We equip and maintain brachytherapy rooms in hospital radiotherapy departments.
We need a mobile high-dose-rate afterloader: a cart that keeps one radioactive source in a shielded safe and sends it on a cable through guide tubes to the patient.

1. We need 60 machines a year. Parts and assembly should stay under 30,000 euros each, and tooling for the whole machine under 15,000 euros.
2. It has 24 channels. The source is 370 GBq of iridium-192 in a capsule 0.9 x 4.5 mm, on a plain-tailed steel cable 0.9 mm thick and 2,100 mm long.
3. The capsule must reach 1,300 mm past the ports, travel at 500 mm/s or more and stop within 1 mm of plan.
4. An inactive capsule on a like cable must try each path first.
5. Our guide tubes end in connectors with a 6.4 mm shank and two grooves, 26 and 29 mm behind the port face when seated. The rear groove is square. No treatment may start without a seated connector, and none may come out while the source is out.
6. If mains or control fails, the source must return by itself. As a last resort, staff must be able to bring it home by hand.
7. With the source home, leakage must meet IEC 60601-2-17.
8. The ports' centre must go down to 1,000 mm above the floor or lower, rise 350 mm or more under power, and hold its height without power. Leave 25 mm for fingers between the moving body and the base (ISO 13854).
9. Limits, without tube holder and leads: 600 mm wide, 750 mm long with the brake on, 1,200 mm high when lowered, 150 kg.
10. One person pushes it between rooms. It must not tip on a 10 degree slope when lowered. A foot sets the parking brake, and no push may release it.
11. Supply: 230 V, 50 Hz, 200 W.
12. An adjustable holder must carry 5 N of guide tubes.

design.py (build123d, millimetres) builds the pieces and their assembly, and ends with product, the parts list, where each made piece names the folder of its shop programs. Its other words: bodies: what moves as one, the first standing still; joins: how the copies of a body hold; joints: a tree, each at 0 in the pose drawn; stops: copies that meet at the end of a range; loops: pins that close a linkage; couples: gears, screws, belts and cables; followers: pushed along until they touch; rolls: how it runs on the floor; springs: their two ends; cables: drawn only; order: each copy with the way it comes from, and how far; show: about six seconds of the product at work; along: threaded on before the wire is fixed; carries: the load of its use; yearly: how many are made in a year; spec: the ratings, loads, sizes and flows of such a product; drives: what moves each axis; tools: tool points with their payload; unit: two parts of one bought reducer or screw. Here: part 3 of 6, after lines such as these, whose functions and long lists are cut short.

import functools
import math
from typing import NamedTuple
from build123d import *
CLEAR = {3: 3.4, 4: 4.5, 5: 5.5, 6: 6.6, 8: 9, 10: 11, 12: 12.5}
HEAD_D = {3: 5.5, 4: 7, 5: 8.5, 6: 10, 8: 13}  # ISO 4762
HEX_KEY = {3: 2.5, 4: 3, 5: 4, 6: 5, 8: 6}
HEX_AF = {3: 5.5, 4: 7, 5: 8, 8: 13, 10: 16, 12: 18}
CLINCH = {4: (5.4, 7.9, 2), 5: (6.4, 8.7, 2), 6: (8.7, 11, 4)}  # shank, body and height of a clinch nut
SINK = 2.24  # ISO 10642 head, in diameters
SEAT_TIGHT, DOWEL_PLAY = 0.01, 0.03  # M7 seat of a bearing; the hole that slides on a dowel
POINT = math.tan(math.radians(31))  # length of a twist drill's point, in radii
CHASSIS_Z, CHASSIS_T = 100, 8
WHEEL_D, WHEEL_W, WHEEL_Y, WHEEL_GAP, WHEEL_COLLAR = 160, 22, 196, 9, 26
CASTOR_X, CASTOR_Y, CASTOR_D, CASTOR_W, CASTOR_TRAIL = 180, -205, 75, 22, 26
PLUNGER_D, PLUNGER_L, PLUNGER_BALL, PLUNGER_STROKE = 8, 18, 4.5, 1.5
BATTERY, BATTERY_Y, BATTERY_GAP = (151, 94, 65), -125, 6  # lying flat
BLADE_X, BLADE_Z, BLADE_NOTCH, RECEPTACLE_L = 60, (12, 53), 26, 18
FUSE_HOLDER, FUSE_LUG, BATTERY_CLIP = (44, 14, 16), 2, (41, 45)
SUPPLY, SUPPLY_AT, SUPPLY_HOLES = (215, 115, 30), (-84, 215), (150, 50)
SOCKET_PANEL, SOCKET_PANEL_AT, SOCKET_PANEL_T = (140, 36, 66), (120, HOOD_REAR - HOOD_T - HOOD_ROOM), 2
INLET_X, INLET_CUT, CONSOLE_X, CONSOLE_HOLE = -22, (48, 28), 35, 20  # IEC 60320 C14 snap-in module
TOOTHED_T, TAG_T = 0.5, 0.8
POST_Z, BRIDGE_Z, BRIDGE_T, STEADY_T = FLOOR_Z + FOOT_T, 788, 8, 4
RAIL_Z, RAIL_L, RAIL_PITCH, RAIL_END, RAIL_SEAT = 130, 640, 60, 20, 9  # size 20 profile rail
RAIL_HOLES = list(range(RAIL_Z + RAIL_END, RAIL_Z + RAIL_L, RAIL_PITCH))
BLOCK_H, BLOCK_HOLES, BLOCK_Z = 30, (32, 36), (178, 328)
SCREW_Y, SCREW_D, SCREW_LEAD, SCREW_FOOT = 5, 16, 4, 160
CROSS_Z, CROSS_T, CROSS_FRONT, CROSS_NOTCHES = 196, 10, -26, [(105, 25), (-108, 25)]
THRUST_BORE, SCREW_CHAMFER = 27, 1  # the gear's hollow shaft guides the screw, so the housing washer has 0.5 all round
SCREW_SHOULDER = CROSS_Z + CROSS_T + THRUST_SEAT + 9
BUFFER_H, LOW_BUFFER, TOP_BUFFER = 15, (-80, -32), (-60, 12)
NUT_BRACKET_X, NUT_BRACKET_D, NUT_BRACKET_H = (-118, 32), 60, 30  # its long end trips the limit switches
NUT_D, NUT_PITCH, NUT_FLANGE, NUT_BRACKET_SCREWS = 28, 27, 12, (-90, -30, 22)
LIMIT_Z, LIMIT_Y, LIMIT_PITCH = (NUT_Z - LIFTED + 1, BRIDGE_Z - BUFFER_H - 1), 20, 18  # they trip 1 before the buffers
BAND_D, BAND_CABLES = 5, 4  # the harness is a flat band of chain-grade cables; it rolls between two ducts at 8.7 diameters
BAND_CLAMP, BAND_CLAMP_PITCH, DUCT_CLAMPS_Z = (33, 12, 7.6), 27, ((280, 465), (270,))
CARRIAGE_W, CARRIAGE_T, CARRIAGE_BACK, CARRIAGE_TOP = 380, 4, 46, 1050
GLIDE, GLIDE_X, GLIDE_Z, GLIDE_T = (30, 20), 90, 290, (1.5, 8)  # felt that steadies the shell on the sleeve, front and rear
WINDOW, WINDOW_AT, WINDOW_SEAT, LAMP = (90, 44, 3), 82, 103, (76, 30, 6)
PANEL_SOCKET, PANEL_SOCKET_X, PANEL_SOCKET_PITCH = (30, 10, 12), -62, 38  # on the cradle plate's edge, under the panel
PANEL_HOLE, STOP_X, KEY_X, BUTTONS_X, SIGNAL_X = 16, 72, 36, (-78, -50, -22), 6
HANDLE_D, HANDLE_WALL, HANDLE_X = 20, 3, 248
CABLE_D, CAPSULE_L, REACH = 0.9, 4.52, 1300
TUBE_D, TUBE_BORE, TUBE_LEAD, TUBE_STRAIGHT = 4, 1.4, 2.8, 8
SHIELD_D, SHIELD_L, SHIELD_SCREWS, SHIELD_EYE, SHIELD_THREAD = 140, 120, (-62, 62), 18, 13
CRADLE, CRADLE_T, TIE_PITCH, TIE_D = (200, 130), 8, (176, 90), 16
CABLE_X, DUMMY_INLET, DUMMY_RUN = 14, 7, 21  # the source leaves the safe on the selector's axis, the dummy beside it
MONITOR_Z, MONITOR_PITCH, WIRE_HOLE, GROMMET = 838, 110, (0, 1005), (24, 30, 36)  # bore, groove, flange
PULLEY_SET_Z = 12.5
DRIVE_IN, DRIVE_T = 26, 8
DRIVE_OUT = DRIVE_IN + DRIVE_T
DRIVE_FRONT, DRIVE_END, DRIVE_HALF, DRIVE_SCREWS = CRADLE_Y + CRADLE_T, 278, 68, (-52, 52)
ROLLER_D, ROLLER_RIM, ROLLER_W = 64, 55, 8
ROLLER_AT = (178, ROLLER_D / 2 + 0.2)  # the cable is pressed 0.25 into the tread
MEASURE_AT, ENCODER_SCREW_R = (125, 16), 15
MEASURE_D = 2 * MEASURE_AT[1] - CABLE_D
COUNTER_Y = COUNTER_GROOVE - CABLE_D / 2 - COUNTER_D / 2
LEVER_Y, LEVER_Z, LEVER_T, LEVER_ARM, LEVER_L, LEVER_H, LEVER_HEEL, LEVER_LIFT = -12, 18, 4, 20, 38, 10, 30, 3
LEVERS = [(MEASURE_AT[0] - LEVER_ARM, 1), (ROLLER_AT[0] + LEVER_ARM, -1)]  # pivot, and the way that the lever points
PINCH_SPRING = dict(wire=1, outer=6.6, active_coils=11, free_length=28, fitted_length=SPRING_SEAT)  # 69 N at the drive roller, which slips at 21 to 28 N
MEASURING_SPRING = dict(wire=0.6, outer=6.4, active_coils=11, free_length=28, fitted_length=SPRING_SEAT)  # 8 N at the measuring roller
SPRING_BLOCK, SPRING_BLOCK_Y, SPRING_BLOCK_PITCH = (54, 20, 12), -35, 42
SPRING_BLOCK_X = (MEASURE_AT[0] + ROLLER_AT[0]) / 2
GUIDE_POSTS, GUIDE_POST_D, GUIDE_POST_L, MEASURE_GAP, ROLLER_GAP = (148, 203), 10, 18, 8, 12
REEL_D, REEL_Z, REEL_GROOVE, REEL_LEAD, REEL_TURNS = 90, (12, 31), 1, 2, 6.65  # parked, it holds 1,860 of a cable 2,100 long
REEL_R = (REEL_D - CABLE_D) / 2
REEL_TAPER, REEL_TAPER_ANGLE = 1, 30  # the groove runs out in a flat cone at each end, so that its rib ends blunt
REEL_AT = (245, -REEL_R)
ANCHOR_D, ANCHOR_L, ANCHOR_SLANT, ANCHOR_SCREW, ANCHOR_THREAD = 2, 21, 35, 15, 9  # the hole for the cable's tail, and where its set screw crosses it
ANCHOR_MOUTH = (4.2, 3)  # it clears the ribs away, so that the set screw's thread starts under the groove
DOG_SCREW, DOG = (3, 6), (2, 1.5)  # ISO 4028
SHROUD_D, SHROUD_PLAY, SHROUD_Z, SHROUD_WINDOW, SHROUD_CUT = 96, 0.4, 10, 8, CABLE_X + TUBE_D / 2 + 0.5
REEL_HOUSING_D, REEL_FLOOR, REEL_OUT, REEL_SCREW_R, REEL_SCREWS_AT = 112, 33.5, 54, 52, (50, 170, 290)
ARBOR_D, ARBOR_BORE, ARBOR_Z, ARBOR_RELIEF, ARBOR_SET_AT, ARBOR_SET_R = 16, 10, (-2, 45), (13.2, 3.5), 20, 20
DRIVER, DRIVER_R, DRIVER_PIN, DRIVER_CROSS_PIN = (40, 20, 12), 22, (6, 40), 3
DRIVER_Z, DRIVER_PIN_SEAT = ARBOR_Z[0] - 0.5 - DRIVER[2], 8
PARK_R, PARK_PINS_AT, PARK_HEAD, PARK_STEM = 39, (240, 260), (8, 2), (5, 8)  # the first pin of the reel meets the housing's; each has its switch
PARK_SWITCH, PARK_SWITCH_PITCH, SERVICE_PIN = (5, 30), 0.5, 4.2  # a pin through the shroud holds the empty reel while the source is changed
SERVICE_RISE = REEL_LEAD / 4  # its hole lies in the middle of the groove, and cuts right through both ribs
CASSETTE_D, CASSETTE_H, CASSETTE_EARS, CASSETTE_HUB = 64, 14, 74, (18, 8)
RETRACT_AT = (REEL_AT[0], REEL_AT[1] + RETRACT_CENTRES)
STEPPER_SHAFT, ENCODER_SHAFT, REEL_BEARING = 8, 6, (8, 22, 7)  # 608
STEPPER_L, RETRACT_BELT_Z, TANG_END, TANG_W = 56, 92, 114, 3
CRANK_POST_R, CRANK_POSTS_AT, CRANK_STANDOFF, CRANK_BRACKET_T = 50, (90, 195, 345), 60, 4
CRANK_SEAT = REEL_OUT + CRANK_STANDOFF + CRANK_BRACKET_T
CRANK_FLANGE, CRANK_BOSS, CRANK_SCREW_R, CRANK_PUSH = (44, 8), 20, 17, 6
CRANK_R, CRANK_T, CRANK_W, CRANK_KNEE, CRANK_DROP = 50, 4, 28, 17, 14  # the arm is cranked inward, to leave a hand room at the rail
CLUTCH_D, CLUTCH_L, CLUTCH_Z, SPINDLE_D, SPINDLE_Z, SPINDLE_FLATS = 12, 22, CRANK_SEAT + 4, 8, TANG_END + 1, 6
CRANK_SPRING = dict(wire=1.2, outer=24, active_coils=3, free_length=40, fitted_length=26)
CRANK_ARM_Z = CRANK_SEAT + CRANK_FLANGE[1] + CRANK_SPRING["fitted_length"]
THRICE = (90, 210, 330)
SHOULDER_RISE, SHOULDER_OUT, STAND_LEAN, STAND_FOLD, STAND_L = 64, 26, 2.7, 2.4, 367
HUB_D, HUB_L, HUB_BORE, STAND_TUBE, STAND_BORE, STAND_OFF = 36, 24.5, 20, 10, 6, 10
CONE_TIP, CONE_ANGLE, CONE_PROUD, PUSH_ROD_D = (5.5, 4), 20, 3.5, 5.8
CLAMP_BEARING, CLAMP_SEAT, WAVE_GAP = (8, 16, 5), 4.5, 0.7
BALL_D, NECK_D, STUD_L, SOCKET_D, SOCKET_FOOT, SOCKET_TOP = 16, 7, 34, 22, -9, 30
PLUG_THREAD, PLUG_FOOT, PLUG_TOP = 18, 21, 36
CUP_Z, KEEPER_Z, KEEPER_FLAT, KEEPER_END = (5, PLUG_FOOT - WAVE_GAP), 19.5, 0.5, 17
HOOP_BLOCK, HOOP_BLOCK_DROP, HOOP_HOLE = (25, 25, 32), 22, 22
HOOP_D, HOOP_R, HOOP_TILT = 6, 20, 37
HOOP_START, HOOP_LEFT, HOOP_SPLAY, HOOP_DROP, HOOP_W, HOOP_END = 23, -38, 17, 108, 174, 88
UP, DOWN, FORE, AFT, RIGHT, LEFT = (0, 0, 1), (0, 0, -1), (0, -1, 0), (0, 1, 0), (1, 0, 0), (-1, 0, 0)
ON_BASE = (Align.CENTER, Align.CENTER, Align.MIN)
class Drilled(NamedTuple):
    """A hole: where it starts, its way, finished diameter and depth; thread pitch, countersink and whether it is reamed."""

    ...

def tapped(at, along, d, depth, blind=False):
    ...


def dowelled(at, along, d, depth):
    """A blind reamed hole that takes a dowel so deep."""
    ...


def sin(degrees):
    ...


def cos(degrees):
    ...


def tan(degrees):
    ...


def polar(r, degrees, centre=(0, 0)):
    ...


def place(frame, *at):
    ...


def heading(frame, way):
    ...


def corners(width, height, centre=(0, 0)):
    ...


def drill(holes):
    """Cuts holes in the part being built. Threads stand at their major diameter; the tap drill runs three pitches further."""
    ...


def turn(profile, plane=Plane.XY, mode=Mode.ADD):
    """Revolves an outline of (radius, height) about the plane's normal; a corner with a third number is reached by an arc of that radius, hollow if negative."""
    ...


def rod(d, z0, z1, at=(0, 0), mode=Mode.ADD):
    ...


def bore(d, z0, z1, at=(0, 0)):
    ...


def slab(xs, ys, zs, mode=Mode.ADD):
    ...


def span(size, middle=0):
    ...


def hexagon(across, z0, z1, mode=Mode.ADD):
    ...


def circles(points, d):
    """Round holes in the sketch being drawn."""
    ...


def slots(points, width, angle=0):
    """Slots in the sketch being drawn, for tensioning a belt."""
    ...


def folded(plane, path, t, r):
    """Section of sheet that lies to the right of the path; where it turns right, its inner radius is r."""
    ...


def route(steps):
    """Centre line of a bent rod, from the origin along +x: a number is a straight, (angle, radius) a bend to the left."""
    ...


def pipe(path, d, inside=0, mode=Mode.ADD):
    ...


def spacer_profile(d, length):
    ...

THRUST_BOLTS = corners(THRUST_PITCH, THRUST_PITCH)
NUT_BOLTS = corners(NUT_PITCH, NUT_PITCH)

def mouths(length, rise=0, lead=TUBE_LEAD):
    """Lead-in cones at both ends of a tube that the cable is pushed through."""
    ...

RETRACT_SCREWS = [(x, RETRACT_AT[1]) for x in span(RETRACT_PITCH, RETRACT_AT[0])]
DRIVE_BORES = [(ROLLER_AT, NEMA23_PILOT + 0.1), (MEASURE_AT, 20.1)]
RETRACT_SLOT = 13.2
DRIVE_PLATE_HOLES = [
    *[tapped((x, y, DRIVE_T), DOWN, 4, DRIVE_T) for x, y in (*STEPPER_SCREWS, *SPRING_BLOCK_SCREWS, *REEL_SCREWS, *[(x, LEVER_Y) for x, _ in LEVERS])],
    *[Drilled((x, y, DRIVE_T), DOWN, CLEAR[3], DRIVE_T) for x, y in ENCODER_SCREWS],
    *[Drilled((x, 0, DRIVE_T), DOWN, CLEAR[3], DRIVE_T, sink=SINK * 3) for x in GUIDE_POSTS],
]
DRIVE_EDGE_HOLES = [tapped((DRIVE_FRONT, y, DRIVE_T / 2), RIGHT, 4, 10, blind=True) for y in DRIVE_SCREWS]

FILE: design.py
def make_drive_plate():
    with BuildPart() as plate:
        with BuildSketch() as outline:
            with Locations((DRIVE_FRONT, 0)):
                Rectangle(DRIVE_END - DRIVE_FRONT, 2 * DRIVE_HALF, align=(Align.MIN, Align.CENTER))
            fillet(outline.vertices().group_by(Axis.X)[-1], 8)
            with Locations(REEL_AT):
                Circle(REEL_HOUSING_D / 2 + 1)
            for at, d in (*DRIVE_BORES, (REEL_AT, SHROUD_D + 0.3)):
                circles([at], d)
            slots([RETRACT_AT], RETRACT_SLOT, 90)
            slots(RETRACT_SCREWS, CLEAR[3], 90)
        extrude(amount=DRIVE_T)
        drill([*DRIVE_PLATE_HOLES, *DRIVE_EDGE_HOLES])
    return plate.part


def roller_profile(rim, boss, hole):
    """A roller with its boss toward the plate; z = 0 is the cable's plane."""
    low, high, top = -ROLLER_W / 2, ROLLER_W / 2, DRIVE_IN - CABLE_X
    return [(hole / 2, low), (rim / 2 - 0.5, low), (rim / 2, low + 0.5), (rim / 2, high - 0.5), (rim / 2 - 0.5, high), (boss / 2 + 1, high), (boss / 2, high + 1, -1),
            (boss / 2, top - 0.5), (boss / 2 - 0.5, top), (hole / 2 + 0.4, top), (hole / 2, top - 0.4)]


ROLLER_SET_Z = 8
DRIVE_ROLLER_PROFILE, MEASURING_ROLLER_PROFILE = roller_profile(ROLLER_RIM, 20, STEPPER_SHAFT), roller_profile(MEASURE_D, 18, ENCODER_SHAFT)
DRIVE_ROLLER_HOLES, MEASURING_ROLLER_HOLES = [tapped((0, 10, ROLLER_SET_Z), FORE, 4, 8)], [tapped((0, 9, ROLLER_SET_Z), FORE, 4, 8)]


def make_drive_roller():
    with BuildPart() as roller:
        turn(DRIVE_ROLLER_PROFILE)
        drill(DRIVE_ROLLER_HOLES)
    return roller.part


TREAD_PROFILE = [(ROLLER_RIM / 2 + 0.02, 0), (ROLLER_D / 2 - 0.5, 0), (ROLLER_D / 2, 0.5), (ROLLER_D / 2, ROLLER_W - 0.5), (ROLLER_D / 2 - 0.5, ROLLER_W), (ROLLER_RIM / 2 + 0.02, ROLLER_W)]


def make_roller_tread():
    """Polyurethane of 95 Shore A."""
    with BuildPart() as tread:
        turn(TREAD_PROFILE)
    return tread.part


def make_measuring_roller():
    """Hardened and ground, so that the cable wears no track into its rim."""
    with BuildPart() as roller:
        turn(MEASURING_ROLLER_PROFILE)
        drill(MEASURING_ROLLER_HOLES)
    return roller.part


LEVER_ROLLER = (LEVER_ARM, COUNTER_Y - LEVER_Y)
LEVER_HOLES = [Drilled((0, 0, LEVER_T), DOWN, 6.05, LEVER_T, reamed=True), tapped((*LEVER_ROLLER, LEVER_T), DOWN, 4, LEVER_T)]
HEEL_DROP = LEVER_Y - SPRING_BLOCK_Y - SPRING_BLOCK[1] / 2 - LEVER_HEEL * sin(LEVER_LIFT)


def make_pinch_lever():
    with BuildPart() as lever:
        with BuildSketch():
            Rectangle(LEVER_L + 4, LEVER_H, align=(Align.MIN, Align.CENTER))
            Circle(6.5)
            with Locations(LEVER_ROLLER):
                Circle(4.5)
            with Locations((LEVER_L, 0)):
                Rectangle(2, LEVER_H / 2 + 5, align=(Align.CENTER, Align.MAX))  # holds the spring
            with Locations((LEVER_HEEL, 0)):
                Rectangle(4, HEEL_DROP, align=(Align.MAX, Align.MAX))  # stops on the spring block
        extrude(amount=LEVER_T)
        drill(LEVER_HOLES)
    return lever.part


def coil_spring(sizes):
    with BuildPart() as spring:
        rod(sizes["outer"], 0, sizes["fitted_length"])
        bore(sizes["outer"] - 2 * sizes["wire"], 0, sizes["fitted_length"])
    return spring.part


def make_pinch_spring():
    return coil_spring(PINCH_SPRING)


def make_measuring_spring():
    return coil_spring(MEASURING_SPRING)


SPRING_X = [x + way * LEVER_L for x, way in LEVERS]
SPRING_BLOCK_HOLES = [
    *[tapped((x - SPRING_BLOCK_X, -SPRING_BLOCK[1] / 2, 0), AFT, 8, SPRING_BLOCK[1]) for x in SPRING_X],
    *[Drilled((x, 0, SPRING_BLOCK[2] / 2), DOWN, CLEAR[4], SPRING_BLOCK[2]) for x in span(SPRING_BLOCK_PITCH)],
]


def make_spring_block():
    with BuildPart() as block:
        Box(*SPRING_BLOCK)
        drill(SPRING_BLOCK_HOLES)
    return block.part


GUIDE_POST_PROFILE = spacer_profile(GUIDE_POST_D, GUIDE_POST_L)
GUIDE_POST_HOLES = [
    tapped((0, 0, GUIDE_POST_L), DOWN, 3, 6, blind=True),
    Drilled((GUIDE_POST_D / 2, 0, GUIDE_POST_L - DRIVE_IN + CABLE_X), LEFT, TUBE_D + 0.1, GUIDE_POST_D),
    tapped((0, 0, 0), UP, 3, GUIDE_POST_L - DRIVE_IN + CABLE_X - 1),
]


def make_guide_post():
    with BuildPart() as post:
        turn(GUIDE_POST_PROFILE)
        drill(GUIDE_POST_HOLES)
    return post.part


GUIDE_TUBE_L = ROLLER_AT[0] - ROLLER_GAP - MEASURE_AT[0] - MEASURE_GAP
GUIDE_TUBE_HOLES = mouths(GUIDE_TUBE_L)


def make_guide_tube():
    with BuildPart() as tube:
        pipe(route([GUIDE_TUBE_L]), TUBE_D, TUBE_BORE)
        drill(GUIDE_TUBE_HOLES)
    return tube.part


# ================================================================ reel: on its own axis, at the heights of the drive
# The cable's tail is clamped in the reel, and a spring motor keeps it taut. The reel screws along a fixed arbor by one groove a turn,
# so that the cable runs on straight, and only in the last turn does its pin meet the housing's: that is the source's seat.
REEL_TAPER_L = REEL_TAPER / tan(REEL_TAPER_ANGLE)
REEL_PROFILE = [(ARBOR_D / 2, REEL_Z[0]), (REEL_D / 2 - REEL_TAPER, REEL_Z[0]), (REEL_D / 2, REEL_Z[0] + REEL_TAPER_L),
                (REEL_D / 2, REEL_Z[1] - REEL_TAPER_L), (REEL_D / 2 - REEL_TAPER, REEL_Z[1]), (ARBOR_D / 2, REEL_Z[1])]
GROOVE_START = CABLE_X - 1.75 * REEL_LEAD  # the groove crosses the cable's line at the top
WOUND = Pos(0, 0, CABLE_X + REEL_TURNS * REEL_LEAD) * Rot(0, 0, -360 * REEL_TURNS)  # from the empty reel to the parked one
ANCHOR = WOUND * Pos(0, REEL_R) * Rot(0, 0, -ANCHOR_SLANT)
REEL_HOLES = [
    Drilled((DRIVER_R, 0, REEL_Z[0]), UP, DRIVER_PIN[0] + 0.3, REEL_Z[1] - REEL_Z[0], sink=DRIVER_PIN[0] + 2),
    *[dowelled((*polar(PARK_R, a), REEL_Z[1]), DOWN, *PARK_STEM) for a in PARK_PINS_AT],
    Drilled(place(ANCHOR, -2, 0, 0), heading(ANCHOR, RIGHT), ANCHOR_D, ANCHOR_L, blind=True),
    Drilled(place(ANCHOR, ANCHOR_SCREW, ANCHOR_THREAD, 0), heading(ANCHOR, FORE), *ANCHOR_MOUTH, blind=True),
    tapped(place(ANCHOR, ANCHOR_SCREW, ANCHOR_THREAD, 0), heading(ANCHOR, FORE), DOG_SCREW[0], ANCHOR_THREAD - DOG[1] + 0.9, blind=True),
    Drilled(place(WOUND, REEL_D / 2, 0, SERVICE_RISE), heading(WOUND, LEFT), SERVICE_PIN, 8, blind=True),
]


def make_reel():
    """Its groove is left-handed."""
    with BuildPart() as one_turn:
        with BuildSketch(Plane.XZ) as section:
            with Locations((REEL_D / 2, GROOVE_START)):
                Rectangle(2 * CABLE_D, REEL_GROOVE)
        sweep(section.sketch, Edge.make_helix(REEL_LEAD, REEL_LEAD, REEL_D / 2, (0, 0, GROOVE_START), lefthand=True), is_frenet=True)
    with BuildPart() as reel:
        turn(REEL_PROFILE, Plane.XY.rotated((0, 0, 45)))
        for k in range(math.ceil((REEL_Z[1] - GROOVE_START) / REEL_LEAD)):
            add(Pos(0, 0, k * REEL_LEAD) * one_turn.part, mode=Mode.SUBTRACT)
        drill(REEL_HOLES)
    return reel.part


SEAT_AT = PARK_PINS_AT[0] - 2 * math.degrees(math.asin(PARK_HEAD[0] / 2 / PARK_R))
SHROUD_R, REEL_BEARING_Z, ARBOR_SET_Z = REEL_D / 2 + SHROUD_PLAY, REEL_OUT - REEL_BEARING[2], (DRIVE_OUT + ARBOR_Z[1]) / 2
CRANK_POSTS, CASSETTE_SCREWS = [polar(CRANK_POST_R, a) for a in CRANK_POSTS_AT], [(x, 0) for x in span(CASSETTE_EARS)]
REEL_SEAT_R = (REEL_BEARING[1] - SEAT_TIGHT) / 2
REEL_HOUSING_PROFILE = [(SHROUD_R + 0.5, SHROUD_Z), (SHROUD_D / 2 - 0.5, SHROUD_Z), (SHROUD_D / 2, SHROUD_Z + 0.5), (SHROUD_D / 2, DRIVE_OUT), (REEL_HOUSING_D / 2, DRIVE_OUT),
                        (REEL_HOUSING_D / 2, REEL_OUT - 0.5), (REEL_HOUSING_D / 2 - 0.5, REEL_OUT), (REEL_SEAT_R + 0.4, REEL_OUT), (REEL_SEAT_R, REEL_OUT - 0.4),
                        (REEL_SEAT_R, REEL_BEARING_Z), (ARBOR_D / 2 - 1, REEL_BEARING_Z), (ARBOR_D / 2 - 1, ARBOR_Z[1]), (ARBOR_D / 2, ARBOR_Z[1]),
                        (ARBOR_D / 2, REEL_FLOOR + 0.5), (ARBOR_D / 2 + 0.5, REEL_FLOOR), (SHROUD_R, REEL_FLOOR), (SHROUD_R, SHROUD_Z + 0.5)]
PARK_SWITCH_HOLES = [Drilled((*polar(PARK_R, a), REEL_OUT), DOWN, PARK_SWITCH[0], REEL_OUT - REEL_FLOOR, pitch=PARK_SWITCH_PITCH) for a in PARK_PINS_AT]
REEL_HOUSING_HOLES = [
    *[Drilled((*polar(REEL_SCREW_R, a), REEL_OUT), DOWN, CLEAR[4], REEL_OUT - DRIVE_OUT) for a in REEL_SCREWS_AT],
    *[tapped((x, y, REEL_OUT), DOWN, 5, 12, blind=True) for x, y in CRANK_POSTS],
    *[tapped((x, y, REEL_OUT), DOWN, 4, 10, blind=True) for x, y in CASSETTE_SCREWS],
    *PARK_SWITCH_HOLES,
    Drilled((*polar(PARK_R, SEAT_AT), REEL_OUT), DOWN, PARK_STEM[0], REEL_OUT - REEL_FLOOR, reamed=True),
]
REEL_HOUSING_SIDE_HOLES = [
    Drilled((*polar(REEL_HOUSING_D / 2, ARBOR_SET_AT), ARBOR_SET_Z), (*polar(-1, ARBOR_SET_AT), 0), 6, REEL_HOUSING_D / 2 - ARBOR_SET_R, blind=True),
    tapped((*polar(ARBOR_SET_R, ARBOR_SET_AT), ARBOR_SET_Z), (*polar(-1, ARBOR_SET_AT), 0), 5, ARBOR_SET_R - ARBOR_D / 2 + 1),
    Drilled((SHROUD_D / 2, 0, CABLE_X + SERVICE_RISE), LEFT, SERVICE_PIN, 4),
]


def make_reel_housing():
    """Its shroud keeps the cable in the groove, even if the spring breaks."""
    with BuildPart() as housing:
        turn(REEL_HOUSING_PROFILE)
        slab(span(SHROUD_D), (REEL_R - SHROUD_WINDOW, SHROUD_D), (SHROUD_Z, SHROUD_CUT), Mode.SUBTRACT)  # the cable runs on here
        drill([*REEL_HOUSING_HOLES, *REEL_HOUSING_SIDE_HOLES])
    return housing.part


ARBOR_THREAD = (ARBOR_Z[0], REEL_FLOOR - ARBOR_RELIEF[1])
ARBOR_PROFILE = [(ARBOR_BORE / 2, ARBOR_Z[0]), (ARBOR_D / 2 - 1.3, ARBOR_Z[0]), (ARBOR_D / 2, ARBOR_Z[0] + 1.3), (ARBOR_D / 2, ARBOR_THREAD[1]), (ARBOR_RELIEF[0] / 2, ARBOR_THREAD[1]),
                 (ARBOR_RELIEF[0] / 2, REEL_FLOOR), (ARBOR_D / 2 - 0.02, REEL_FLOOR), (ARBOR_D / 2 - 0.02, ARBOR_Z[1] - 0.5), (ARBOR_D / 2 - 0.52, ARBOR_Z[1]),
                 (ARBOR_BORE / 2 + 0.4, ARBOR_Z[1]), (ARBOR_BORE / 2, ARBOR_Z[1] - 0.4)]


def make_reel_arbor():
    """M16 x 2, left-handed and greased. It is turned in its seat until the park pins overlap by 1.5, and locked by a set screw."""
    with BuildPart() as arbor:
        turn(ARBOR_PROFILE)
    return arbor.part


JOURNAL_R, REEL_SHAFT_R = ARBOR_BORE / 2 - 0.025, REEL_BEARING[0] / 2
REEL_SHAFT_PROFILE = [(0, DRIVER_Z), (JOURNAL_R - 0.5, DRIVER_Z), (JOURNAL_R, DRIVER_Z + 0.5), (JOURNAL_R, REEL_BEARING_Z), (REEL_SHAFT_R, REEL_BEARING_Z),
                      (REEL_SHAFT_R, TANG_END - 0.5), (REEL_SHAFT_R - 0.5, TANG_END), (0, TANG_END)]
REEL_SHAFT_HOLES = [Drilled((0, ARBOR_BORE / 2, DRIVER_Z + DRIVER[2] / 2), FORE, DRIVER_CROSS_PIN, ARBOR_BORE, reamed=True)]
CASSETTE_SET_Z = REEL_OUT + CASSETTE_H + CASSETTE_HUB[1] / 2
REEL_SHAFT_FLATS, REEL_FLAT, REEL_FLAT_W = [(1, CASSETTE_SET_Z), (-1, RETRACT_BELT_Z + PULLEY_SET_Z)], REEL_SHAFT_R - 0.5, 6


def make_reel_shaft():
    with BuildPart() as shaft:
        turn(REEL_SHAFT_PROFILE)
        for side, z in REEL_SHAFT_FLATS:
            slab(span(ARBOR_BORE), (side * REEL_FLAT, side * ARBOR_BORE), span(REEL_FLAT_W, z), Mode.SUBTRACT)
        for side in (-1, 1):  # the tang for the crank
            slab((side * TANG_W / 2, side * ARBOR_BORE), span(ARBOR_BORE), (TANG_END - CRANK_PUSH, TANG_END), Mode.SUBTRACT)
        drill(REEL_SHAFT_HOLES)
    return shaft.part


DRIVER_HOLES = [
    Drilled((0, 0, DRIVER[2]), DOWN, ARBOR_BORE, DRIVER[2], sink=ARBOR_BORE + 1, reamed=True),
    dowelled((DRIVER_R, 0, DRIVER[2]), DOWN, DRIVER_PIN[0], DRIVER_PIN_SEAT),
    Drilled((0, DRIVER[1] / 2, DRIVER[2] / 2), FORE, DRIVER_CROSS_PIN, DRIVER[1], reamed=True),
]
DRIVER_X = (-DRIVER[1] / 2, DRIVER[0] - DRIVER[1] / 2)


def make_reel_driver():
    """Pinned to the shaft; the reel slides on its dowel."""
    with BuildPart() as arm:
        slab(DRIVER_X, span(DRIVER[1]), (0, DRIVER[2]))
        drill(DRIVER_HOLES)
    return arm.part


PARK_STEM_R = (PARK_STEM[0] + 0.025) / 2  # s6 in H7
PARK_PIN_PROFILE = [(0, -PARK_STEM[1]), (PARK_STEM_R - 0.3, -PARK_STEM[1]), (PARK_STEM_R, 0.8 - PARK_STEM[1]), (PARK_STEM_R, 0), (PARK_HEAD[0] / 2, 0),
                    (PARK_HEAD[0] / 2, PARK_HEAD[1]), (0, PARK_HEAD[1])]


def make_park_pin():
    with BuildPart() as part:
        turn(PARK_PIN_PROFILE)
    return part.part


# ================================================================ emergency crank
CRANK_SCREWS = [polar(CRANK_SCREW_R, a) for a in THRICE]
CRANK_BRACKET_HOLES = [
    Drilled((0, 0, CRANK_BRACKET_T), DOWN, CRANK_BOSS + 0.1, CRANK_BRACKET_T),
    *[tapped((x, y, CRANK_BRACKET_T), DOWN, 4, CRANK_BRACKET_T) for x, y in CRANK_SCREWS],
    *[Drilled((x, y, CRANK_BRACKET_T), DOWN, CLEAR[5], CRANK_BRACKET_T, sink=SINK * 5) for x, y in CRANK_POSTS],
]


def make_crank_bracket():
    """It stands on the source's reel housing, and keeps the crank on the reel's axis whatever the covers do."""
    with BuildPart() as bracket:
        with BuildSketch():
            Polygon(*reversed(CRANK_POSTS), align=None)
            offset(amount=9)
        extrude(amount=CRANK_BRACKET_T)
        drill(CRANK_BRACKET_HOLES)
    return bracket.part


CLUTCH_SEAT, CLUTCH_R = span(CLUTCH_L, CLUTCH_Z - CRANK_SEAT + CLUTCH_L / 2), CLUTCH_D / 2 - SEAT_TIGHT
CRANK_PILOT, CRANK_NOSE = -3, CLUTCH_SEAT[1] + 1

CRANK_HOUSING_PROFILE = [(CLUTCH_D / 2 + 0.5, CRANK_PILOT), (CRANK_BOSS / 2 - 0.5, CRANK_PILOT), (CRANK_BOSS / 2, CRANK_PILOT + 0.5), (CRANK_BOSS / 2, 0),
                         (CRANK_FLANGE[0] / 2, 0), (CRANK_FLANGE[0] / 2, CRANK_FLANGE[1] - 1), (CRANK_FLANGE[0] / 2 - 1, CRANK_FLANGE[1]), (CRANK_BOSS / 2, CRANK_FLANGE[1]),
                         (CRANK_BOSS / 2, CRANK_NOSE - 1), (CRANK_BOSS / 2 - 1, CRANK_NOSE), (SPINDLE_D / 2 + 0.25, CRANK_NOSE), (SPINDLE_D / 2 + 0.25, CLUTCH_SEAT[1]),
                         (CLUTCH_R, CLUTCH_SEAT[1]), (CLUTCH_R, CLUTCH_SEAT[0] + 0.5), (CLUTCH_D / 2 + 0.5, CLUTCH_SEAT[0])]
CRANK_HOUSING_HOLES = [Drilled((x, y, CRANK_FLANGE[1]), DOWN, CLEAR[4], CRANK_FLANGE[1]) for x, y in CRANK_SCREWS]


def make_crank_housing():
    with BuildPart() as housing:
        turn(CRANK_HOUSING_PROFILE)
        drill(CRANK_HOUSING_HOLES)
    return housing.part


SPINDLE_COLLAR, SPINDLE_SHOULDER = CLUTCH_Z - SPINDLE_Z, CRANK_ARM_Z - SPINDLE_Z
SPINDLE_L, SPINDLE_SLOT = SPINDLE_SHOULDER + CRANK_T - 0.2, (TANG_W + 2, CRANK_PUSH - SPINDLE_Z + TANG_END)
SPINDLE_PROFILE = [(0, 0), (5.5, 0), (6, 0.5), (6, SPINDLE_COLLAR), (SPINDLE_D / 2, SPINDLE_COLLAR), (SPINDLE_D / 2, SPINDLE_L - 0.5), (SPINDLE_D / 2 - 0.5, SPINDLE_L), (0, SPINDLE_L)]
SPINDLE_HOLE = tapped((0, 0, SPINDLE_L), DOWN, 4, 8, blind=True)


def make_crank_spindle():
    with BuildPart() as spindle:
        turn(SPINDLE_PROFILE)
        slab(span(SPINDLE_SLOT[0]), span(20), (0, SPINDLE_SLOT[1]), Mode.SUBTRACT)  # takes the tang of the reel shaft
        for side in (-1, 1):  # flats that drive the arm
            slab((side * SPINDLE_FLATS / 2, side * SPINDLE_D), span(20), (SPINDLE_SHOULDER, SPINDLE_L), Mode.SUBTRACT)
        drill([SPINDLE_HOLE])
    return spindle.part


CRANK_ARM_HOLES = [tapped((CRANK_R, 0, CRANK_T - CRANK_DROP), DOWN, 6, CRANK_T)]


def make_crank_arm():
    low = CRANK_T - CRANK_DROP
    with BuildPart() as arm:
        extrude(folded(Plane.XZ, [(-CRANK_W, CRANK_T), (CRANK_KNEE, CRANK_T), (CRANK_KNEE + CRANK_DROP, low), (CRANK_R + CRANK_W, low)], CRANK_T, CRANK_T), CRANK_W, both=True)
        with BuildSketch():
            with Locations((CRANK_R / 2, 0)):
                SlotCenterToCenter(CRANK_R, CRANK_W)
            with BuildSketch(mode=Mode.SUBTRACT):
                Circle(SPINDLE_D / 2 + 0.1)
                Rectangle(SPINDLE_FLATS + 0.2, CRANK_W, mode=Mode.INTERSECT)
        extrude(amount=2 * CRANK_DROP, both=True, mode=Mode.INTERSECT)
        drill(CRANK_ARM_HOLES)
    return arm.part


def make_crank_spring():
    return coil_spring(CRANK_SPRING)


# ================================================================ stand
HUB_PROFILE = [(HUB_BORE / 2, 0), (HUB_D / 2 - 0.4, 0), (HUB_D / 2, 0.4), (HUB_D / 2 - 1, HUB_L - 2, 240), (HUB_D / 2 - 3, HUB_L, 2), (HUB_BORE / 2 + 0.5, HUB_L), (HUB_BORE / 2, HUB_L - 0.5)]
HUB_HOLES = [Drilled((HUB_D / 2, 0, STAND_OFF), LEFT, STAND_TUBE + 0.1, HUB_D / 2 - 6), tapped((-HUB_D / 2, 0, KEEPER_Z), RIGHT, 3, HUB_D / 2 - 6)]


def make_stand_hub():
    with BuildPart() as hub:
        turn(HUB_PROFILE)
        drill(HUB_HOLES)
    return hub.part


CONE_R = HUB_BORE / 2 - 0.05
CONE_BASE = (CONE_R, CONE_TIP[1] + (CONE_R - CONE_TIP[0]) / tan(CONE_ANGLE))
DRAW_BOLT_L, DRAW_THREAD = HUB_L + CONE_PROUD + 12, 18
DRAW_BOLT_PROFILE = [(0, -DRAW_BOLT_L), (3.2, -DRAW_BOLT_L), (4, 0.8 - DRAW_BOLT_L), (4, CONE_TIP[1]), CONE_TIP, CONE_BASE, (CONE_R, HUB_L - 0.5), (CONE_R - 0.5, HUB_L), (0, HUB_L)]
CONE_TOP, CLAMP_BEARING_Z = HUB_L + CONE_PROUD - CLAMP_BEARING[2] + CLAMP_SEAT, HUB_L + CONE_PROUD - CLAMP_BEARING[2]
CONE_PROFILE = [(4.1, CONE_TIP[1]), CONE_TIP, CONE_BASE, (CONE_R, CONE_TOP - 0.5), (CONE_R - 0.5, CONE_TOP), (CLAMP_BEARING[1] / 2 + 0.05, CONE_TOP),
                (CLAMP_BEARING[1] / 2 + 0.05, CLAMP_BEARING_Z), (4.1, CLAMP_BEARING_Z)]


def keeper_flat():
    """The keeper screw's tip lies on it: the cone slides, but can't turn or drop out."""
    slab((-HUB_BORE, KEEPER_FLAT - CONE_R), span(HUB_BORE), (KEEPER_END, HUB_L + CONE_PROUD), Mode.SUBTRACT)


def make_draw_bolt():
    with BuildPart() as bolt:
        turn(DRAW_BOLT_PROFILE)
        keeper_flat()
    return bolt.part


def make_clamp_cone():
    """The knob presses on it through a ball bearing. Thread, cones and push rods are greased; the balls and their seats stay dry."""
    with BuildPart() as cone:
        turn(CONE_PROFILE)
        keeper_flat()
    return cone.part


STAND_TUBE_X = (HUB_BORE / 2 + 0.5, STAND_L - PLUG_FOOT)
PUSH_ROD_X = (CONE_TIP[0] + (STAND_OFF - CONE_TIP[1]) * tan(CONE_ANGLE), STAND_L - CUP_Z[1])


def make_stand_tube():
    with BuildPart() as tube:
        pipe(route([STAND_TUBE_X[1] - STAND_TUBE_X[0]]), STAND_TUBE, STAND_BORE)
    return tube.part


def make_push_rod():
    """Its slanted end lies on the cone."""
    with BuildPart() as push_rod:
        pipe(Pos(-5, 0) * route([PUSH_ROD_X[1] - PUSH_ROD_X[0] + 5]), PUSH_ROD_D)
        split(bisect_by=Plane((0, 0, 0), z_dir=(cos(CONE_ANGLE), 0, -sin(CONE_ANGLE))))
    return push_rod.part


PLUG_PROFILE = [(STAND_TUBE / 2 + 0.05, PLUG_FOOT), (PLUG_THREAD / 2 - 0.8, PLUG_FOOT), (PLUG_THREAD / 2, PLUG_FOOT + 0.8), (PLUG_THREAD / 2, SOCKET_TOP - 2),
                (PLUG_THREAD / 2 - 0.8, SOCKET_TOP - 2), (PLUG_THREAD / 2 - 0.8, SOCKET_TOP), (SOCKET_D / 2, SOCKET_TOP), (SOCKET_D / 2 - 1.5, PLUG_TOP - 1),
                (SOCKET_D / 2 - 2.5, PLUG_TOP), (STAND_TUBE / 2 + 0.05, PLUG_TOP)]


def make_socket_plug():
    with BuildPart() as plug:
        turn(PLUG_PROFILE)
    return plug.part


SEAT = BALL_D / 2 / sin(45)  # the seat is a cone of 90 degrees that touches the ball
SOCKET_BORE, SOCKET_THREAD_END = BALL_D / 2 + 0.1, PLUG_FOOT - 1.5
SOCKET_PROFILE = [(5, SOCKET_FOOT), (SOCKET_D / 2 - 2.5, SOCKET_FOOT), (SOCKET_D / 2, SOCKET_FOOT + 2.5, 2.5), (SOCKET_D / 2, SOCKET_TOP), (PLUG_THREAD / 2, SOCKET_TOP),
                  (PLUG_THREAD / 2, SOCKET_THREAD_END), (PLUG_THREAD / 2 - 0.5, SOCKET_THREAD_END), (PLUG_THREAD / 2 - 0.5, SOCKET_THREAD_END - 3),
                  (SOCKET_BORE, SOCKET_THREAD_END - 3.5), (SOCKET_BORE, SOCKET_BORE - SEAT), (5, 5 - SEAT)]
SOCKET_SLOT = NECK_D + 1.5


def make_ball_socket():
    with BuildPart() as socket:
        turn(SOCKET_PROFILE)
        with BuildSketch(Plane.YZ):  # the stud swings out to either side through this slot
            with Locations((0, -10)):
                SlotCenterToCenter(20, SOCKET_SLOT, rotation=90)
        extrude(amount=SOCKET_D, both=True, mode=Mode.SUBTRACT)
    return socket.part


CUP_APEX = BALL_D / 2 / cos(31)
CUP_PROFILE = [(0, CUP_APEX), ((CUP_APEX - CUP_Z[0] - 1) / POINT, CUP_Z[0] + 1), (BALL_D / 2 - 0.5, CUP_Z[0] + 1), (BALL_D / 2, CUP_Z[0] + 1.5), (BALL_D / 2, CUP_Z[1] - 0.5),
               (BALL_D / 2 - 0.5, CUP_Z[1]), (0, CUP_Z[1])]


def make_ball_cup():
    with BuildPart() as cup:
        turn(CUP_PROFILE)
    return cup.part


BALL_FLAT, THREAD_START = 2, -14
STUD_PROFILE = [(0, -STUD_L), (3.2, -STUD_L), (4, 0.8 - STUD_L), (4, THREAD_START - 0.5), (NECK_D / 2, THREAD_START), (NECK_D / 2, -math.sqrt(BALL_D**2 - NECK_D**2) / 2),
                (BALL_D / 2, 0, BALL_D / 2), (BALL_FLAT, math.sqrt((BALL_D / 2) ** 2 - BALL_FLAT**2), BALL_D / 2), (0, math.sqrt((BALL_D / 2) ** 2 - BALL_FLAT**2))]


def make_ball_stud():
    with BuildPart() as stud:
        turn(STUD_PROFILE)
    return stud.part


HOOP_BLOCK_HOLES = [
    Drilled((HOOP_BLOCK[0] / 2, 0, -HOOP_HOLE), LEFT, HOOP_D + 0.1, HOOP_BLOCK[0]),
    tapped((0, 0, 0), DOWN, 8, 14, blind=True),
    tapped((0, 0, -HOOP_BLOCK[2]), UP, 5, HOOP_BLOCK[2] - HOOP_HOLE),
]


def make_hoop_block():
    with BuildPart() as block:
        with BuildSketch():
            RectangleRounded(*HOOP_BLOCK[:2], 1)
        extrude(amount=-HOOP_BLOCK[2])
        drill(HOOP_BLOCK_HOLES)
    return block.part


HOOP_BENDS = (90 - HOOP_SPLAY, 90 + HOOP_SPLAY, 90 + HOOP_SPLAY)
HOOP_CUT = [HOOP_R * tan(angle / 2) for angle in HOOP_BENDS]
HOOP_ROUTE = [HOOP_START - HOOP_LEFT - HOOP_CUT[0], (HOOP_BENDS[0], HOOP_R), HOOP_DROP / cos(HOOP_SPLAY) - HOOP_CUT[0] - HOOP_CUT[1], (HOOP_BENDS[1], HOOP_R),
              HOOP_W - HOOP_CUT[1] - HOOP_CUT[2], (HOOP_BENDS[2], HOOP_R), HOOP_END - HOOP_CUT[2]]


def make_hoop():
    with BuildPart() as hoop:
        pipe(route(HOOP_ROUTE), HOOP_D)
        chamfer(hoop.faces().filter_by(GeomType.PLANE).edges(), 0.8)
    return hoop.part


# ================================================================ standard parts
def shank(d, length, top=0):
    end = min(0.12 * d, 0.6)
    turn([(0, -length), (d / 2 - end, -length), (d / 2, end - length), (d / 2, top), (0, top)])


@functools.cache
def cap_screw(d, length):
    with BuildPart() as screw:
        shank(d, length)
        turn([(0, 0), (HEAD_D[d] / 2, 0), (HEAD_D[d] / 2, 0.9 * d), (0.45 * HEAD_D[d], d), (0, d)])
        hexagon(HEX_KEY[d], 0.45 * d, d, Mode.SUBTRACT)
    return screw.part


@functools.cache
def button_screw(d, length):
    with BuildPart() as screw:
        shank(d, length)
        turn([(0, 0), (0.95 * d, 0), (0.95 * d, 0.08 * d), (0.39 * d, 0.55 * d, 1.1 * d), (0, 0.55 * d)])
        hexagon(0.62 * d, 0.22 * d, d, Mode.SUBTRACT)
    return screw.part


@functools.cache
def sunk_screw(d, length):
    with BuildPart() as screw:
        shank(d, length)
        turn([(0, -SINK * d / 2), (SINK * d / 2, 0), (0, 0)])
        hexagon(0.62 * d, -0.44 * d, 0, Mode.SUBTRACT)
    return screw.part


@functools.cache
def set_screw(d, length):
    with BuildPart() as screw:
        shank(d, length)
        hexagon(d / 2, -0.39 * length, 0, Mode.SUBTRACT)
    return screw.part


def make_anchor_screw():
    with BuildPart() as screw:
        add(set_screw(DOG_SCREW[0], DOG_SCREW[1] - DOG[1]))
        rod(DOG[0], -DOG_SCREW[1], DOG[1] - DOG_SCREW[1])
    return screw.part


def hex_bolt(d, length, head):
    with BuildPart() as bolt:
        shank(d, length)
        hexagon(HEX_AF[d], 0, head)
    return bolt.part


def nut(d, across, height, collar=0):
    with BuildPart() as part:
        hexagon(across, 0, height)
        if collar:
            turn([(0, height), (0.47 * across, height), (0.4 * across, height + collar), (0, height + collar)])
        bore(d, 0, height + collar)
    return part.part


def ring(inside, outside, height, foot=0):
    with BuildPart() as part:
        rod(outside, foot, foot + height)
        bore(inside, foot, foot + height)
    return part.part


def pin(d, length):
    with BuildPart() as part:
        rod(d, 0, length)
    return part.part


def dowel(d, length):
    with BuildPart() as part:
        rod(d, 0, length)
        chamfer(part.faces().filter_by(GeomType.PLANE).edges(), d / 10)
    return part.part


def shoulder_screw(d, length, screw, reach, head):
    with BuildPart() as part:
        shank(screw, reach)
        rod(d, 0, length)
        rod(head[0], length, length + head[1])
        hexagon(d / 2, length + 0.4 * head[1], length + head[1], Mode.SUBTRACT)
    return part.part


def clinch_nut(d):
    hole, body, height = CLINCH[d]
    with BuildPart() as part:
        rod(hole, -0.9, 0)
        rod(body, 0, height)
        bore(d, -0.9, height)
    return part.part


STANDOFF_ENDS = {3: (6, 8), 4: (8, 10), 5: (10, 12), 8: (16, 16)}  # length of the stud, depth of the hole


def standoff(d, length):
    with BuildPart() as part:
        hexagon(HEX_AF[d], 0, length)
        shank(d, STANDOFF_ENDS[d][0])
        bore(d, length - STANDOFF_ENDS[d][1], length)
    return part.part


# ================================================================ bought units, by their outsides
def tyre(d, width, depth):
    with BuildPart() as part:
        turn([(d / 2 - depth, -width / 2), (d / 2 - 4, -width / 2), (d / 2, 4 - width / 2, 4), (d / 2, width / 2 - 4), (d / 2 - 4, width / 2, 4), (d / 2 - depth, width / 2)])
    return part.part


def wheel_centre(d, width, hole):
    half = [(hole / 2, width / 2), (hole / 2 + 6, width / 2), (hole / 2 + 9, width / 4), (d / 2 - 7, width / 4), (d / 2 - 4, width / 2), (d / 2, width / 2)]
    with BuildPart() as part:
        turn([(r, -z) for r, z in half] + half[::-1])
    return part.part


AXLE_L = WHEEL_GAP + WHEEL_W + 1


def make_wheel_bush():
    with BuildPart() as bush:
        rod(20, 0, AXLE_L)
        rod(WHEEL_COLLAR, 0, WHEEL_GAP - 0.1)
        rod(WHEEL_COLLAR, AXLE_L - 0.9, AXLE_L)
        bore(12.1, 0, AXLE_L)
    return bush.part


CASTOR_AXLE = (CASTOR_TRAIL, 0, CASTOR_D / 2 - CHASSIS_Z)


def make_castor_head():
    with BuildPart() as head:
        rod(44, -5, 0)
        rod(10, 0, 25)
        rod(14, -13.1, -5)
        rod(22, -16, -13.1)
    return head.part


def make_castor_fork():
    with BuildPart() as fork:
        with BuildSketch(Plane.XZ) as leg:
            Polygon((-16, -12), (CASTOR_TRAIL - 9, CASTOR_AXLE[2] - 8), (CASTOR_TRAIL + 9, CASTOR_AXLE[2] - 8), (CASTOR_TRAIL + 9, -36), (16, -12), align=None)
            fillet(leg.vertices().group_by(Axis.Y)[0], 7)
            circles([CASTOR_AXLE[::2]], 8)
        extrude(amount=CASTOR_W / 2 + 3, both=True)
        slab(span(100), span(CASTOR_W + 1), (-CHASSIS_Z, -13), Mode.SUBTRACT)
        rod(44, -13, -5.1)
        bore(14.1, -13, -5)
    return fork.part


def make_castor_axle():
    with BuildPart() as axle:
        rod(8, *span(CASTOR_W + 6))
        for side in (-1, 1):
            rod(13, side * (CASTOR_W / 2 + 3), side * (CASTOR_W / 2 + 6))
    return axle.part


def make_ball_plunger():
    """Its nose lies on z = 0 and looks toward +z."""
    r = PLUNGER_BALL / 2
    lip = 0.12 * r
    mouth = math.sqrt(r * r - (r - PLUNGER_STROKE - lip) ** 2) + 0.02
    with BuildPart() as body:
        rod(PLUNGER_D, -PLUNGER_L, 0)
        chamfer(body.edges().filter_by(GeomType.CIRCLE), 0.08 * PLUNGER_D)
        bore(2 * mouth, -lip, 0)  # rolled in, keeps the ball
        bore(PLUNGER_BALL + 0.1, -lip - 0.6 * PLUNGER_L, -lip)
        hexagon(PLUNGER_D / 2, -PLUNGER_L, 3.2 - PLUNGER_L, Mode.SUBTRACT)
    return body.part


def make_plunger_ball():
    with BuildPart() as ball:
        with Locations((0, 0, PLUNGER_STROKE - PLUNGER_BALL / 2)):
            Sphere(PLUNGER_BALL / 2)
    return ball.part


def make_battery():
    with BuildPart() as battery:
        Box(*BATTERY, align=ON_BASE)
        fillet(battery.edges(), 2)
        for z in BLADE_Z:
            slab(span(6.3, BLADE_X), (BATTERY[1] / 2, BATTERY[1] / 2 + 7), span(1, z))  # blade terminals
    return battery.part


def make_receptacle():
    """It covers a battery's blade, along +y."""
    with BuildPart() as receptacle:
        slab(span(9.5), (0.5, RECEPTACLE_L), span(5))
        slab(span(6.3), (0.5, 8), span(0.96), Mode.SUBTRACT)
    return receptacle.part


def make_fuse_holder():
    """Its origin lies in the hole of its lug."""
    with BuildPart() as holder:
        slab(span(FUSE_HOLDER[0]), (8, 8 + FUSE_HOLDER[1]), (0, FUSE_HOLDER[2]))
        slab(span(14), (-7, 8), (0, FUSE_LUG))
        bore(CLEAR[5], 0, FUSE_LUG)
    return holder.part


def make_supply():
    with BuildPart() as supply:
        Box(*SUPPLY, align=ON_BASE)
        slab((SUPPLY[0] / 2 - 14, SUPPLY[0] / 2), span(SUPPLY[1] - 4), (16, SUPPLY[2]), Mode.SUBTRACT)  # terminal strip
        for at in corners(*SUPPLY_HOLES):
            bore(4, 0, 5, at)
    return supply.part


def make_mains_inlet():
    """IEC 60320 C14, with switch and fuses; z runs out of the panel."""
    with BuildPart() as inlet:
        slab(span(INLET_CUT[0] + 3), span(INLET_CUT[1] + 3), (0, 2))
        slab(span(INLET_CUT[0] - 0.3), span(INLET_CUT[1] - 0.3), (-28, 0))
        slab(span(20), span(INLET_CUT[1] + 0.8), (-SOCKET_PANEL_T - 3, -SOCKET_PANEL_T))  # catches
        slab((-21, -11), span(20), (2, 5))  # rocker
        slab(span(24, 9), span(16), (-15, 2), Mode.SUBTRACT)
    return inlet.part


def make_mains_plug():
    with BuildPart() as plug:
        slab(span(24.04), span(16.04), (-15, 3))
        with BuildSketch(Plane.XY.offset(3)):
            RectangleRounded(30, 22, 5)
        extrude(amount=20)
        rod(12, 23, 32)
    return plug.part


def make_console_socket():
    with BuildPart() as socket:
        rod(CONSOLE_HOLE, -16, 12)
        rod(CONSOLE_HOLE + 6, 0, 2)
    return socket.part


def make_console_plug():
    with BuildPart() as plug:
        turn([(CONSOLE_HOLE / 2, 4), (12.5, 4), (12.5, 18), (10, 20), (8, 36), (0, 36), (0, 12), (CONSOLE_HOLE / 2, 12)])
    return plug.part


def make_earth_tag():
    with BuildPart() as tag:
        rod(9, 0, TAG_T)
        slab((-12, 0), span(4), (0, TAG_T))
        slab((-18, -9), span(4), (0, 4))
        bore(4.3, 0, TAG_T)
    return tag.part


def rail_section(play=0):
    half = [(10, 0), (10, -5.5), (7.5, -8), (7.5, -11), (10, -13.5), (10, -16), (8.5, -17.5)]
    with BuildSketch() as section:
        Polygon(*[(x + play, y - play * (y < -15)) for x, y in half[::-1]], *[(-x - play, y - play * (y < -15)) for x, y in half], align=None)
    return section.sketch


def make_guide_rail():
    with BuildPart() as rail:
        extrude(rail_section(), RAIL_L, dir=UP)
        drill([Drilled((0, -RAIL_SEAT, z - RAIL_Z), AFT, 6, RAIL_SEAT) for z in RAIL_HOLES])
        drill([Drilled((0, -18, z - RAIL_Z), AFT, 9.5, 18 - RAIL_SEAT) for z in RAIL_HOLES])
    return rail.part


def make_guide_block():
    with BuildPart() as block:
        slab(span(44), (-BLOCK_H, -4.6), span(50.5))
        slab(span(42), (1 - BLOCK_H, -4.6), span(77.5))
        extrude(rail_section(0.05), 40, both=True, mode=Mode.SUBTRACT)
        drill([Drilled((x, -BLOCK_H, z), AFT, 5, 7) for x, z in corners(*BLOCK_HOLES)])
    return block.part


GEAR_BORE, DRIVE_FLAT = CROSS_Z - SCREW_FOOT, 5


def make_lift_motor():
    with BuildPart() as motor:
        rod(62, -46, 0)
        with Locations(Pos(-32, 0, -32) * Rot(-90, 0, 0)):
            rod(26, -22, 45)  # worm
            rod(56, 45, 145)
        bore(20.1, -GEAR_BORE - 3, 0)
        for at in THRUST_BOLTS:
            bore(5, -11, 0, at)
    return motor.part


def make_lift_motor_sleeve():
    with BuildPart() as sleeve:
        rod(20, -GEAR_BORE - 2.9, 0)
        bore(12.04, -GEAR_BORE - 2.9, 0)
        slab((DRIVE_FLAT + 0.02, 7), span(9), (-GEAR_BORE - 2.9, -2))
    return sleeve.part


def make_lift_screw():
    top = BRIDGE_Z + BRIDGE_T - 1.5
    with BuildPart() as screw:
        turn([(0, SCREW_FOOT), (6 - SCREW_CHAMFER, SCREW_FOOT), (6, SCREW_FOOT + SCREW_CHAMFER), (6, SCREW_SHOULDER), (SCREW_D / 2, SCREW_SHOULDER),
              (SCREW_D / 2, top), (4.98, top), (4.98, top + 9), (0, top + 9)])
        slab((DRIVE_FLAT, 7), span(12), (SCREW_FOOT, CROSS_Z), Mode.SUBTRACT)
    return screw.part


def make_lift_nut():
    with BuildPart() as part:
        rod(NUT_D, 0, NUT_BRACKET_H)
        rod(48, -NUT_FLANGE, 0)
        rod(NUT_D, -NUT_FLANGE - 18, -NUT_FLANGE - 2)  # safety nut, taken round by two pins
        for x in (-11, 11):
            rod(4, -NUT_FLANGE - 2, -NUT_FLANGE, (x, 0))
        bore(SCREW_D + 0.1, -NUT_FLANGE - 18, NUT_BRACKET_H)
        for at in NUT_BOLTS:
            bore(6, -NUT_FLANGE, 0, at)
    return part.part


def make_steady_bush():
    with BuildPart() as bush:
        turn([(5.02, -1), (9, -1), (9, 0), (6, 0), (6, 6), (5.02, 6)])
    return bush.part


def make_buffer():
    with BuildPart() as buffer:
        rod(20, 0, BUFFER_H)
        shank(6, 8)
    return buffer.part


def make_limit_switch():
    with BuildPart() as switch:
        slab(span(16), span(28), (0, 10))
        for y in span(LIMIT_PITCH):
            bore(CLEAR[3], 0, 10, (0, y))
            bore(6, 6, 10, (0, y))
    return switch.part


CLIP_R = 7.5


def make_harness_clip():
    with BuildPart() as clip:
        slab((0, 17), span(12), (0, 1.2))
        with Locations(Pos(0, 0, CLIP_R) * Rot(90, 0, 0)):
            rod(2 * CLIP_R - 0.2, *span(12))
            bore(2 * CLIP_R - 2.4, *span(12))
        bore(CLEAR[4], 0, 1.2, (12, 0))
    return clip.part


def make_band_clamp():
    with BuildPart() as clamp:
        Box(*BAND_CLAMP, align=ON_BASE)
        slab(span(BAND_CABLES * BAND_D + 0.5), span(BAND_CLAMP[1]), (0, BAND_D - 0.2), Mode.SUBTRACT)
        for x in span(BAND_CLAMP_PITCH):
            bore(CLEAR[3], 0, BAND_CLAMP[2], (x, 0))
    return clamp.part


def make_grommet():
    inside, groove, flange = (d / 2 for d in GROMMET)
    with BuildPart() as grommet:
        turn([(inside, -2), (flange, -2), (flange, 0), (groove, 0), (groove, CARRIAGE_T), (flange, CARRIAGE_T), (flange, CARRIAGE_T + 2), (inside, CARRIAGE_T + 2)])
    return grommet.part


def felt_pad(t):
    with BuildPart() as pad:
        Box(*GLIDE, t, align=ON_BASE)
    return pad.part


def make_handle_cap():
    with BuildPart() as cap:
        plug = HANDLE_D / 2 - HANDLE_WALL + 0.2
        turn([(0, -12), (plug - 1, -12), (plug, -10), (plug, 0), (HANDLE_D / 2, 0), (HANDLE_D / 2, 3), (0, 13, HANDLE_D / 2)])
    return cap.part


def make_status_lamp():
    with BuildPart() as lamp:
        Box(*LAMP, align=(Align.CENTER, Align.CENTER, Align.MAX))
    return lamp.part


def panel_control(head):
    """A control for a 16 mm hole, with its contact block below."""
    with BuildPart() as control:
        turn([(0, -38), (7, -38), (7, -14), (PANEL_HOLE / 2, -14), (PANEL_HOLE / 2, 0), *head])
    return control.part


def make_panel_button():
    return panel_control([(11, 0), (11, 3), (10, 4), (8, 4), (8, 6), (0, 6)])


def make_panel_lamp():
    return panel_control([(11, 0), (11, 3), (8, 3), (0, 11, 8)])


def make_stop_button():
    return panel_control([(12, 0), (12, 6), (7, 6), (7, 13), (15, 14), (15, 19), (0, 23, 32)])


def make_key_switch():
    with BuildPart() as switch:
        add(panel_control([(11, 0), (11, 6), (9, 8), (0, 8)]))
        slab(span(2), span(18), (8, 26))  # key
    return switch.part


def make_panel_socket():
    with BuildPart() as socket:
        Box(*PANEL_SOCKET, align=ON_BASE)
        slab(span(PANEL_SOCKET_PITCH + 8), span(CRADLE_T), (0, 2))
        slab(span(25), span(7), (4, PANEL_SOCKET[2]), Mode.SUBTRACT)
        for x in span(PANEL_SOCKET_PITCH):
            bore(CLEAR[3], 0, 2, (x, 0))
    return socket.part


def make_panel_plug():
    with BuildPart() as plug:
        slab(span(25.04), span(7.04), (4, PANEL_SOCKET[2] + 8))
    return plug.part


# Two threads hold the ring to the cradle plate. The third, on top, lies over the centre of safe and drives, and takes the hoist's eye bolt.
SHIELD_HOLES = [*[tapped((0, y, SHIELD_L / 2), DOWN, 8, SHIELD_THREAD) for y in SHIELD_SCREWS], tapped((0, SHIELD_D / 2, SHIELD_EYE), FORE, 8, SHIELD_THREAD)]
